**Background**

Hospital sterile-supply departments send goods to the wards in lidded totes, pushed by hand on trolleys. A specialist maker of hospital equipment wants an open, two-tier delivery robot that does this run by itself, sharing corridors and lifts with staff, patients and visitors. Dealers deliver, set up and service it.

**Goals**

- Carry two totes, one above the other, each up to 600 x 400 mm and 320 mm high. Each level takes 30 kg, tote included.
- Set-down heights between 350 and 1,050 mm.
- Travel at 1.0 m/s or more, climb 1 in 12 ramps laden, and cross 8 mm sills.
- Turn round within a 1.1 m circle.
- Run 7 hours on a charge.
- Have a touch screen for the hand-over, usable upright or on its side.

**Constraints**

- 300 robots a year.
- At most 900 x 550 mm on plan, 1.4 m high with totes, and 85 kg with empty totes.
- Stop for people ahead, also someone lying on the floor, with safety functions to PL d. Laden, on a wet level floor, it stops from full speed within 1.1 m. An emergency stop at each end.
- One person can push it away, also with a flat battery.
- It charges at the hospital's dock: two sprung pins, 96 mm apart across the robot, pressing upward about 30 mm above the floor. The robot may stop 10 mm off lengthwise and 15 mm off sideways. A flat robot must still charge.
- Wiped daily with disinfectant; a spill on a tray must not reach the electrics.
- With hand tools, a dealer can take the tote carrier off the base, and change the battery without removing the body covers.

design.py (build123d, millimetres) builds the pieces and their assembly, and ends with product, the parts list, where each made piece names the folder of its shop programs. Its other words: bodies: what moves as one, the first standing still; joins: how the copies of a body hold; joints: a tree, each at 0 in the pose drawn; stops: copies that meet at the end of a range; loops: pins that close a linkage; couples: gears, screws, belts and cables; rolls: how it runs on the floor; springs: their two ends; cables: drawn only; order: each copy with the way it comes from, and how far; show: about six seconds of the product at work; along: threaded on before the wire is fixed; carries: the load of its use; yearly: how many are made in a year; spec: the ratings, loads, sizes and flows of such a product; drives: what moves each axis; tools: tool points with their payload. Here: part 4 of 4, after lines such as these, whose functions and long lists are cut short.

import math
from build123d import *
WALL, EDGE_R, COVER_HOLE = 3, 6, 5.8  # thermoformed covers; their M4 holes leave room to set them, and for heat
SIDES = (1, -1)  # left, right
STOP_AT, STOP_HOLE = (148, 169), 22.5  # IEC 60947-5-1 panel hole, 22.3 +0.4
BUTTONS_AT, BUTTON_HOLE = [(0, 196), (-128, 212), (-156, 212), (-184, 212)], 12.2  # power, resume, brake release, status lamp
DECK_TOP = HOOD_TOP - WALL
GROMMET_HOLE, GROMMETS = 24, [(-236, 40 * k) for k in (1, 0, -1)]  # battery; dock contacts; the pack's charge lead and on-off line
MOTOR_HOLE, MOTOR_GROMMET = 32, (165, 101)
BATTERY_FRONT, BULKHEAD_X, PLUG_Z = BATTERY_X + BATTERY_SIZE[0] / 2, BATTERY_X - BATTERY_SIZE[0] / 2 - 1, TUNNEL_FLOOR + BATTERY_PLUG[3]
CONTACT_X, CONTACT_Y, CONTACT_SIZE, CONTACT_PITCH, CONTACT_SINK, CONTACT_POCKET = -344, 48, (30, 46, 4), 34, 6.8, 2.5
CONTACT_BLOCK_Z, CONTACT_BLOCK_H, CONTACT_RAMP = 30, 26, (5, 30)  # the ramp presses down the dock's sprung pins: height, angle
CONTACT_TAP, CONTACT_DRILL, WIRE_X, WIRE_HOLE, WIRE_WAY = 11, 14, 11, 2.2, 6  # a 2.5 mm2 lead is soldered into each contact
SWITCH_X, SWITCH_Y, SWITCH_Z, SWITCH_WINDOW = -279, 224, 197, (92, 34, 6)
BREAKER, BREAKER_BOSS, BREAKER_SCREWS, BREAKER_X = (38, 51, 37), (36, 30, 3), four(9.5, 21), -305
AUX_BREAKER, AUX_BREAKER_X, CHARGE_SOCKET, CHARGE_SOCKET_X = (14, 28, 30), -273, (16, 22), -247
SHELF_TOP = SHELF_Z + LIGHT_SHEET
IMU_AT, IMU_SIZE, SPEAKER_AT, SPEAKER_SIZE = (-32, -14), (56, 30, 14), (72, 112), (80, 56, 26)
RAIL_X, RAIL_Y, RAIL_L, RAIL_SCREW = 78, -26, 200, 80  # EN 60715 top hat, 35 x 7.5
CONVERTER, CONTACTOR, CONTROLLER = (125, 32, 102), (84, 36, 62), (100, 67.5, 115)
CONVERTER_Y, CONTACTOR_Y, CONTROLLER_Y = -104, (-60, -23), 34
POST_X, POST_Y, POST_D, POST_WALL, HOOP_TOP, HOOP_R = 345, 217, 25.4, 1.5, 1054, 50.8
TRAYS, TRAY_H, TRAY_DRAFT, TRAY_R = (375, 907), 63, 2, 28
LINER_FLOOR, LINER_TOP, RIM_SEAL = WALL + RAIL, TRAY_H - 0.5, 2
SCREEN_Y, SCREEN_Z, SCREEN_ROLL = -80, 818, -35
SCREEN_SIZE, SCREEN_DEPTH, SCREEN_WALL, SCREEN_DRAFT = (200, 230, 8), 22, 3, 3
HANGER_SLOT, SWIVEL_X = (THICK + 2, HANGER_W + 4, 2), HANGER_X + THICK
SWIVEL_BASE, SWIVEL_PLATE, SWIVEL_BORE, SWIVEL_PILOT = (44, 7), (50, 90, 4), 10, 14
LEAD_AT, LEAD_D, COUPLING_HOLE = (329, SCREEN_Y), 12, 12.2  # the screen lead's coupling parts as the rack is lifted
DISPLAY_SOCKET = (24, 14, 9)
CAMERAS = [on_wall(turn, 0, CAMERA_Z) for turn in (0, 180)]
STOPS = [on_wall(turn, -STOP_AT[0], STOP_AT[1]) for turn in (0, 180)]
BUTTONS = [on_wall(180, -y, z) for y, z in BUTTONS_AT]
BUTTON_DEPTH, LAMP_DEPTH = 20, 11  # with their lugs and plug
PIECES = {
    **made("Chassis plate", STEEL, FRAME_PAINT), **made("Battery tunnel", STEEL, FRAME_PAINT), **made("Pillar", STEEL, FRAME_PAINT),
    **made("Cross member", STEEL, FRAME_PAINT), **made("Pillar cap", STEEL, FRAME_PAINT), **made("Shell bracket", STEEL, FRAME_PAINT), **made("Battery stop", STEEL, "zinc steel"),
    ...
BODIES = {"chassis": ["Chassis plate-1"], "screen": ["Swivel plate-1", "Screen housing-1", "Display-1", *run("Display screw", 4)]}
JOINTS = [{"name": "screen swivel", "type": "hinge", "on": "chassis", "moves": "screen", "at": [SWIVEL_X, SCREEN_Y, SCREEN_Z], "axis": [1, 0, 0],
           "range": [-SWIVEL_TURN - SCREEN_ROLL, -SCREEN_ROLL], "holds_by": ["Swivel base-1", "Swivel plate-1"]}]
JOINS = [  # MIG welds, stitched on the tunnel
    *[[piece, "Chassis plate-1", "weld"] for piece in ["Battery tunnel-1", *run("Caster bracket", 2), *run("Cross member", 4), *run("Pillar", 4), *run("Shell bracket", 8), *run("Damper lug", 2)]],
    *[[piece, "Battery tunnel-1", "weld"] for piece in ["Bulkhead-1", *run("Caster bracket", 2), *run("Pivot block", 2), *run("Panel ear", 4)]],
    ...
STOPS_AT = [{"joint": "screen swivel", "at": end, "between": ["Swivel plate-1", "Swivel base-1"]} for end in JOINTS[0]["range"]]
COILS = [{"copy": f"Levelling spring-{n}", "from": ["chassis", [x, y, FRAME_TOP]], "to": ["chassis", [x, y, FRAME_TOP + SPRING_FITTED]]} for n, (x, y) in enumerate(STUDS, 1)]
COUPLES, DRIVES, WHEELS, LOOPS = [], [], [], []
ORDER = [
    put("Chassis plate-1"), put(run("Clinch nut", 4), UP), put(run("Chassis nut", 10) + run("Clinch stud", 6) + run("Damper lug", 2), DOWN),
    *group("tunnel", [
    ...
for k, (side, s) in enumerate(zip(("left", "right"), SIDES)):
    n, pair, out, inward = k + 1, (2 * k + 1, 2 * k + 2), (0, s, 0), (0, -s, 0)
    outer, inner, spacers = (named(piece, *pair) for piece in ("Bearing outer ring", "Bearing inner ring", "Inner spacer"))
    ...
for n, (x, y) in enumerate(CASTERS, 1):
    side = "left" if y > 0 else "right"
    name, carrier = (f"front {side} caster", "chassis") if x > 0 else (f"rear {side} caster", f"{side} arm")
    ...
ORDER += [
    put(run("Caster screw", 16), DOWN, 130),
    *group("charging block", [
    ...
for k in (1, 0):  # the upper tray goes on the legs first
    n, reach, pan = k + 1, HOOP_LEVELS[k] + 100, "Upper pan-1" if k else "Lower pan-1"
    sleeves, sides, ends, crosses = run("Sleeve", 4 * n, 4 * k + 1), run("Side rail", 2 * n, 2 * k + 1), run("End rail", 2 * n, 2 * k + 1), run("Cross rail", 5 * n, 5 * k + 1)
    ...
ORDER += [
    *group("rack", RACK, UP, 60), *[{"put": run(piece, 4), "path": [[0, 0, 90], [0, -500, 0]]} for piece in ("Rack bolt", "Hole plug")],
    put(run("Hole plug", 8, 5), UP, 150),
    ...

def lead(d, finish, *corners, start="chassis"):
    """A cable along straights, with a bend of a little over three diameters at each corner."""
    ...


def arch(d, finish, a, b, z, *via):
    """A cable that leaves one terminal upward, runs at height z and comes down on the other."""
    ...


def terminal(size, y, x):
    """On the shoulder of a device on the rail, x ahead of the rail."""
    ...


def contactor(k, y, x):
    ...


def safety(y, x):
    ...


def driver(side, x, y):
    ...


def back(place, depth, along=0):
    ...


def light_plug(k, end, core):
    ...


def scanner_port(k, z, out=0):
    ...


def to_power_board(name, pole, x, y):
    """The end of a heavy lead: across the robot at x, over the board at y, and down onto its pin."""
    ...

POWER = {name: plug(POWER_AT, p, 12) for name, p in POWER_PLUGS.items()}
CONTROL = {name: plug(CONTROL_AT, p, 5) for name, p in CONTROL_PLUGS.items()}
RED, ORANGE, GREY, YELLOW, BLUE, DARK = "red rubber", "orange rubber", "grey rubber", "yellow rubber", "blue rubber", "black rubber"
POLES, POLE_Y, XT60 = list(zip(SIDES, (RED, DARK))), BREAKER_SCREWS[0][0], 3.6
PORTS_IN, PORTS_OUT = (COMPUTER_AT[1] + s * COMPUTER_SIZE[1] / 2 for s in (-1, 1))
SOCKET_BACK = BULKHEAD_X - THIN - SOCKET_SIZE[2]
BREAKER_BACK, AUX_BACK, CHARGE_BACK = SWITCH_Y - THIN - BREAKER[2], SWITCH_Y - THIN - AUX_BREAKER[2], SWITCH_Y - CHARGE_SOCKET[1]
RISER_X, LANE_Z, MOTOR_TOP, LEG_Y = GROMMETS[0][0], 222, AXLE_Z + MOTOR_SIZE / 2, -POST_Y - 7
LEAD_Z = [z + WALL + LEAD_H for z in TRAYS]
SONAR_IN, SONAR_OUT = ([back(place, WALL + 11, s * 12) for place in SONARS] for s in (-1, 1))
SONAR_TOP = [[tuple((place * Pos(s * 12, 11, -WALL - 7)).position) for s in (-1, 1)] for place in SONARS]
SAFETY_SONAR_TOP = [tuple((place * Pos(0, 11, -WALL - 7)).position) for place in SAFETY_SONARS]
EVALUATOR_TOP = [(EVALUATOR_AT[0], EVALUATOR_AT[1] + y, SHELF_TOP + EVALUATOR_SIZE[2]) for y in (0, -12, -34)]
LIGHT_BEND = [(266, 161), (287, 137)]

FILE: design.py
# Supply rails, and what hangs on them
#   Battery      25.9 V (21 to 29.4) 50 Ah, 60 A for 10 s -> drawer connector -> 2 x 6 mm2 -> 40 A two-pole main switch, in the left side.
#                The power button switches the pack's output, and every load hangs on that output.
#   Drive rail   25.9 V, 2 x 6 A rated, 2 x 22 A peak: main breaker -> 2 x 6 mm2 -> contactor 1 -> contactor 2 -> 2 x 6 mm2 -> each servo driver (45 A peak).
#                Each motor (12 A rated, 36 A peak) and its brake (24 V 0.3 A): its driver, by 3 x 2.5 + 4 x 0.5 mm2, with the lever's switch. Each encoder: its driver, 5 V.
#   Auxiliary    25.9 V 4 A: main breaker -> 15 A breaker -> 2 x 2.5 mm2 -> power board (30 A plugs, 7.5 A fuse) -> a 9 A plug of its own series -> converter.
#   24 V 4 A     converter (5 A) -> power board -> computer with display 1.8 A; safety controller with scanners, safety sonars, coils, brakes and lamps 1.6 A;
#                control board (1.1 A fuse) -> lights 0.2 A (0.5 A fuse), and with the CAN lead the drivers' logic 0.2 A; the 12 V converter 0.2 A.
#   12 V 0.3 A   power board's converter -> control board -> six sonars on one RS-485 chain, and 3.3 V for its own logic.
#   5 V 2 A      computer's USB -> both cameras and the inertial unit. Its Ethernet port powers the display; its amplifier drives the speaker.
#   Charging     29.4 V 10 A: dock contacts -> relay, or the socket beside the main switch -> 15 A fuse -> ideal diode -> shunt -> 2.5 mm2 -> the pack's charge input.
#                It feeds no load: a flat or switched-off robot charges and stays dead. It returns through the main switch's minus pole, which stops it too.
#                The dock's own voltage closes the relay, once a docking, and the control board opens it before leaving. The diode keeps the pack off
#                coil, contacts and socket, even with the relay welded or the processor hung. While the shunt shows a charge, the robot doesn't drive.
# The safety controller has a pair of inputs for each stop button, scanner and safety sonar, and reads both encoders and both brake levers through the drivers.
#   Emergency    A stop button drops both contactors, both drivers' torque and the brakes' supply. This latches until the resume button is pressed.
#   Protective   A scanner's or safety sonar's field makes the drivers stop under its watch, then takes their torque and the brakes' supply. It lifts 2 s after the field is clear.
#                The scanners look from 246 up. The safety sonars look ahead from 150, 17 degrees to each side and 5 up and down, for someone lying on the floor:
#                their 1.2 m field covers the robot's width from 0.46 m on, and reaches down to 77. A stop takes 0.6 m dry and 0.9 m wet, with 0.15 s to react.
#   Fields       It switches them by the encoders' speed and direction, down to a narrow one for doors and the dock, and holds reversing to 0.3 m/s.
#   Brakes       Their only supply is a safe output, so no software can lift them in a stop. For pushing, a press of the release button drops the contactors
#                and lifts them until the next press, also with a stop button down; pushing a stop button anew, or rolling faster than 1.2 m/s, drops them again.
#                With no power at all, each motor's hand lever lifts its brake. The drives stay off while a lever is over. The computer reads the controller, and stays on.
# The leads of the lower shell end in keyed plugs. A cable of several cores is drawn as its sheath, without plugs and ties
CABLES = [
    *[lead(5.5, finish, (SOCKET_BACK, s * POLE_Y, PLUG_Z), (-125, s * POLE_Y, PLUG_Z), (-195, GROMMETS[0][1] + s * 4, PLUG_Z), (RISER_X, GROMMETS[0][1] + s * 4, PLUG_Z),
           (RISER_X, GROMMETS[0][1] + s * 4, SWITCH_Z - 12), (BREAKER_X + s * POLE_Y, GROMMETS[0][1] + s * 4, SWITCH_Z - 12), (BREAKER_X + s * POLE_Y, BREAKER_BACK, SWITCH_Z - 12)) for s, finish in POLES],
    *[lead(5.5, finish, (BREAKER_X + s * POLE_Y, BREAKER_BACK, SWITCH_Z + 12), (BREAKER_X + s * POLE_Y, 72 + s * 4, SWITCH_Z + 12), (-250, 72 + s * 4, SWITCH_Z + 12), (-250, 72 + s * 4, 270),
           (-50, CONTACTOR_Y[0] + s * 9, 270), (RAIL_X - 33, CONTACTOR_Y[0] + s * 9, 270), contactor(0, s * 9, -33)) for s, finish in POLES],
    *[arch(5.5, finish, contactor(0, s * 9, 33 + s * 5), contactor(1, s * 9, 33 + s * 5), 250) for s, finish in POLES],
    *[arch(5.5, finish, contactor(1, pole * 9 + s * 3.2, -28), driver(s, -28, s * pole * 4 - 20), 264 + 3.5 * s, (160, CONTACTOR_Y[1] + pole * 9 + s * 3.2)) for s in SIDES for pole, finish in POLES],
    # The motors' leads rise clear through their grommets, and the arch above takes the arms' travel.
    *[lead(d, finish, (MOTOR_GROMMET[0], s * y, MOTOR_TOP), (MOTOR_GROMMET[0], s * y, z), (*driver(s, *port)[:2], z), driver(s, *port), start=f"{side} arm")
      for side, s in zip(("left", "right"), SIDES) for d, finish, y, z, port in ((10.5, ORANGE, 104, 275, (28, 22)), (6, GREY, 94, 235, (-20, 18)))],
    lead(4, RED, (BREAKER_X + 14, BREAKER_BACK, SWITCH_Z + 20), (BREAKER_X + 14, 168, SWITCH_Z + 20), (AUX_BREAKER_X, 168, SWITCH_Z - 8), (AUX_BREAKER_X, AUX_BACK, SWITCH_Z - 8)),
    *[lead(4, finish, start, (start[0], 152, start[2]), (-235, 152, LANE_Z - 2.5 * s), (-204, 152, LANE_Z - 2.5 * s), *to_power_board("supply", s, -204, -99))
      for (s, finish), start in zip(POLES, ((AUX_BREAKER_X, AUX_BACK, SWITCH_Z + 8), (BREAKER_X - 14, BREAKER_BACK, SWITCH_Z + 22)))],
    *[lead(4, finish, (CONTACT_X + WIRE_X, s * CONTACT_Y, CONTACT_BLOCK_Z + CONTACT_POCKET), (CONTACT_X + WIRE_X, s * CONTACT_Y, 72), (-270, s * 4, 72), (RISER_X + s * 4, s * 4, 72),
           (RISER_X + s * 4, s * 4, LANE_Z - 2.5 * s), (-222, -30, LANE_Z - 2.5 * s), *to_power_board("dock", s, -222, -123)) for s, finish in POLES],
    *[lead(4, finish, (CHARGE_SOCKET_X, CHARGE_BACK, SWITCH_Z - 3 * s), (CHARGE_SOCKET_X, 176, SWITCH_Z - 3 * s), (-216, 176, SWITCH_Z - 3 * s), (-216, 100, LANE_Z - 2.5 * s),
           *to_power_board("socket", s, -216, -114)) for s, finish in POLES],
    lead(4, RED, (SOCKET_BACK, 0, PLUG_Z - 8), (-120, 0, PLUG_Z - 8), (RISER_X + 3, GROMMETS[2][1], PLUG_Z - 8), (RISER_X + 3, GROMMETS[2][1], 208), (-210, -62, 208), *to_power_board("pack", 0, -210, -106)),
    arch(6, RED, POWER["converter in"], terminal(CONVERTER, CONVERTER_Y + 6, -50), 284),
    arch(6, RED, POWER["converter out"], terminal(CONVERTER, CONVERTER_Y - 7, -40), 294),
    lead(6, RED, POWER["computer"], (*POWER["computer"][:2], 250), (-72, -20, 250), (-72, 5, 224), (-72, PORTS_IN, 224)),
    arch(6, RED, POWER["safety"], safety(-28, -44), 304),
    arch(5, RED, POWER["control"], CONTROL["power"], 262),
    *[arch(4, YELLOW, safety(-28, x), contactor(k, y, x), z) for k, y, x, z in ((0, -14, 26, 292), (1, -14, -38, 284))],
    *[arch(7, YELLOW, safety(y, 44), driver(s, 0, -14), 296) for s, y in zip(SIDES, (-6, -22))],
    lead(5, YELLOW, back(STOPS[0], 36), (308, -STOP_AT[0], 169), (304, -104, 216), (276, -86, 216), (276, -86, 318), (RAIL_X + 30, CONTROLLER_Y - 14, 318), safety(-14, 30)),
    lead(5, YELLOW, back(STOPS[1], 36), (-240, STOP_AT[0], 169), (-232, 122, 200), (-232, 122, 300), (-190, 84, 300), (RAIL_X - 44, CONTROLLER_Y + 28, 300), safety(28, -44)),
    *[lead(6, YELLOW, scanner_port(k, 216), scanner_port(k, 216, 56), scanner_port(k, z, 56), (*port[:2], z), port) for k, z, port in ((0, 310, safety(26, 40)), (1, 316, safety(-16, -44)))],
    lead(5, BLUE, scanner_port(0, 204), scanner_port(0, 204, 26), (-85, 160, 206), (-85, PORTS_OUT, 206)),
    lead(5, BLUE, scanner_port(1, 200), scanner_port(1, 200, 100), (-196, 14, 212), (-160, 14, 212), (-160, PORTS_IN, 212)),
    *[lead(4, YELLOW, top, (*top[:2], z), (330, math.copysign(78, top[1]), z), *via, (274, port[1], z), (274, port[1], 262), (*port[:2], 262), port)
      for top, port, z, via in zip(SAFETY_SONAR_TOP, EVALUATOR_TOP, (200, 210), ([], [(298, -50, 210), (298, 50, 210)]))],
    arch(5, YELLOW, EVALUATOR_TOP[2], safety(22, -30), 288),
    lead(5, BLUE, safety(16, -44), (*safety(16, -44)[:2], 286), (-44, 8, 286), (-44, 8, 214), (-44, PORTS_IN, 214)),
    lead(4, DARK, back(CAMERAS[0], 26), (328, 0, 149), (328, 0, 200), (150, 0, 200), (150, 152, 200), (-65, 152, 196), (-65, PORTS_OUT, 196)),
    lead(4, DARK, back(CAMERAS[1], 26), (-328, 0, 149), (-328, 0, 200), (-290, 20, 200), (-144, 20, 200), (-144, PORTS_IN, 200)),
    lead(3, DARK, (*IMU_AT, SHELF_TOP + IMU_SIZE[2]), (*IMU_AT, 212), (-34, PORTS_IN, 212)),
    lead(3, DARK, (SPEAKER_AT[0] - 20, SPEAKER_AT[1] + SPEAKER_SIZE[1] / 2, 190), (SPEAKER_AT[0] - 20, 151, 190), (-40, 151, 190), (-40, PORTS_OUT, 190)),
    lead(4, GREY, CONTROL["host"], (*CONTROL["host"][:2], 218), (CONTROL["host"][0], PORTS_IN, 218)),
    arch(5, GREY, CONTROL["drives"], driver(-1, 28, 0), 330, (60, -70)),
    arch(5, GREY, driver(-1, 32, -24), driver(1, 32, -24), 212),
    # The screen lead runs through the swivel, into the upper tray and down inside the hoop's leg. It is threaded with bare crimp contacts
    # before the pans go on; they are then pushed into the display's plug and the rack socket.
    lead(5, DARK, (SWIVEL_X + SWIVEL_BASE[1] + SWIVEL_PLATE[2] + SCREEN_WALL + DISPLAY_SOCKET[2], SCREEN_Y, SCREEN_Z), (*LEAD_AT, SCREEN_Z), (*LEAD_AT, LEAD_Z[1]), (POST_X, -150, LEAD_Z[1]),
         (POST_X, LEG_Y, LEAD_Z[1]), (POST_X, LEG_Y, LEAD_Z[0]), (POST_X, -150, LEAD_Z[0]), (*LEAD_AT, LEAD_Z[0]), (*LEAD_AT, TRAYS[0] + 15), start="screen"),
    lead(5, DARK, (*LEAD_AT, DECK_TOP - 14), (*LEAD_AT, 337), (200, -100, 340), (-58, 12, 340), (-58, 12, 202), (-58, PORTS_IN, 202)),
    lead(3, GREY, back(BUTTONS[0], BUTTON_DEPTH), (-332, 0, 195), (-332, -30, 190), (RISER_X - 4, GROMMETS[2][1] + 4, 190), (RISER_X - 4, GROMMETS[2][1] + 4, 130), (-110, 0, PLUG_Z + 8), (SOCKET_BACK, 0, PLUG_Z + 8)),
    *[lead(3, YELLOW, back(BUTTONS[n], BUTTON_DEPTH), (x, BUTTONS_AT[n][0], 212), (-304, -117, z), (-262, y, z), (-262, y, 324), (RAIL_X - 29, CONTROLLER_Y + port, 324), safety(port, -29))
      for n, x, y, z, port in ((2, -343, -90, 214, -8), (1, -340, -78, 202, 4))],
    *[lead(1.2, finish, back(BUTTONS[3] * Pos(-5, core), LAMP_DEPTH - 1.5), (-355, -170, 221 + core), (-345, -153, 222 + core), (-310, -119, 222 + core), (-296, -100, 222 + core), (-262 - core, -84, 222 + core),
           (-262 - core, -84, 324 + core), (RAIL_X - 29 + core, CONTROLLER_Y - 2, 324 + core), safety(-2, core - 29)) for core, finish in POLES],
    lead(3, GREY, CONTROL["sonars"], (*CONTROL["sonars"][:2], 212), (-165, -160, 212), (SONAR_IN[4][0], -200, 191), SONAR_IN[4]),
    *[lead(3, GREY, a, (a[0], math.copysign(210, a[1]), a[2]), (b[0], math.copysign(210, b[1]), b[2]), b) for a, b in ((SONAR_OUT[4], SONAR_IN[5]), (SONAR_OUT[0], SONAR_IN[1]))],
    lead(3, GREY, SONAR_OUT[5], (SONAR_OUT[5][0], -104, 191), (290, -104, 191), (290, 104, 191), (SONAR_IN[0][0], 104, 191), SONAR_IN[0]),
    lead(3, GREY, SONAR_OUT[1], (SONAR_OUT[1][0], 200, 186), (SONAR_OUT[1][0], 104, 186), (-285, 104, 197), (-305, 120, 197), (-335, 120, 197), (*SONAR_TOP[2][0][:2], 197), SONAR_TOP[2][0]),
    arch(3, GREY, SONAR_TOP[2][1], SONAR_TOP[3][0], 178),
    *[arch(1.2, finish, (CONTROL["lights"][0] - 1.25 * core, *CONTROL["lights"][1:]), light_plug(4, -1, core), 248 - 1.5 * core) for core, finish in POLES],
    *[arch(1.2, finish, light_plug(a, 1, core), light_plug(b, -1, core), 246 + core, *via) for core, finish in POLES
      for a, b, via in ((4, 5, []), (5, 0, [(x, -y) for x, y in LIGHT_BEND]), (0, 1, LIGHT_BEND[::-1]), (1, 2, []), (2, 3, [(-x, y) for x, y in LIGHT_BEND]))],
]

product = {
    "name": "Open two-tier hospital delivery robot",
    "yearly": 300,
    "pieces": PIECES,
    "bodies": BODIES,
    "joins": JOINS,
    "joints": JOINTS,
    "stops": STOPS_AT,
    "loops": LOOPS,
    "couples": COUPLES,
    "springs": COILS,
    "drives": DRIVES,
    "rolls": {"along": [1, 0, 0], "wheels": WHEELS},
    "tools": [{"on": f"Tray liner-{n}", "at": [0, 0, z + LINER_FLOOR + WALL], "payload_kg": 30} for n, z in enumerate(TRAYS, 1)],
    "carries": [{"on": [f"Tray liner-{n}"], "newtons": 300} for n in (1, 2)],
    "cables": CABLES,
    "order": ORDER,
    "show": [{"light": True, "seconds": 0.5}, {"move": {"roll": 1000}, "seconds": 2.2}, {"move": {"screen swivel": -SCREEN_ROLL}, "seconds": 0.8},
             {"move": {"roll": 880, **{name: 180 for name in BODIES if name.endswith("caster")}}, "seconds": 0.7}, {"move": {"roll": 0}, "seconds": 2}],
    "spec": {"grams": 70300, "size": [782, 490, 1067], "volts": 25.9, "watts": 154, "run_hours": 7},
}
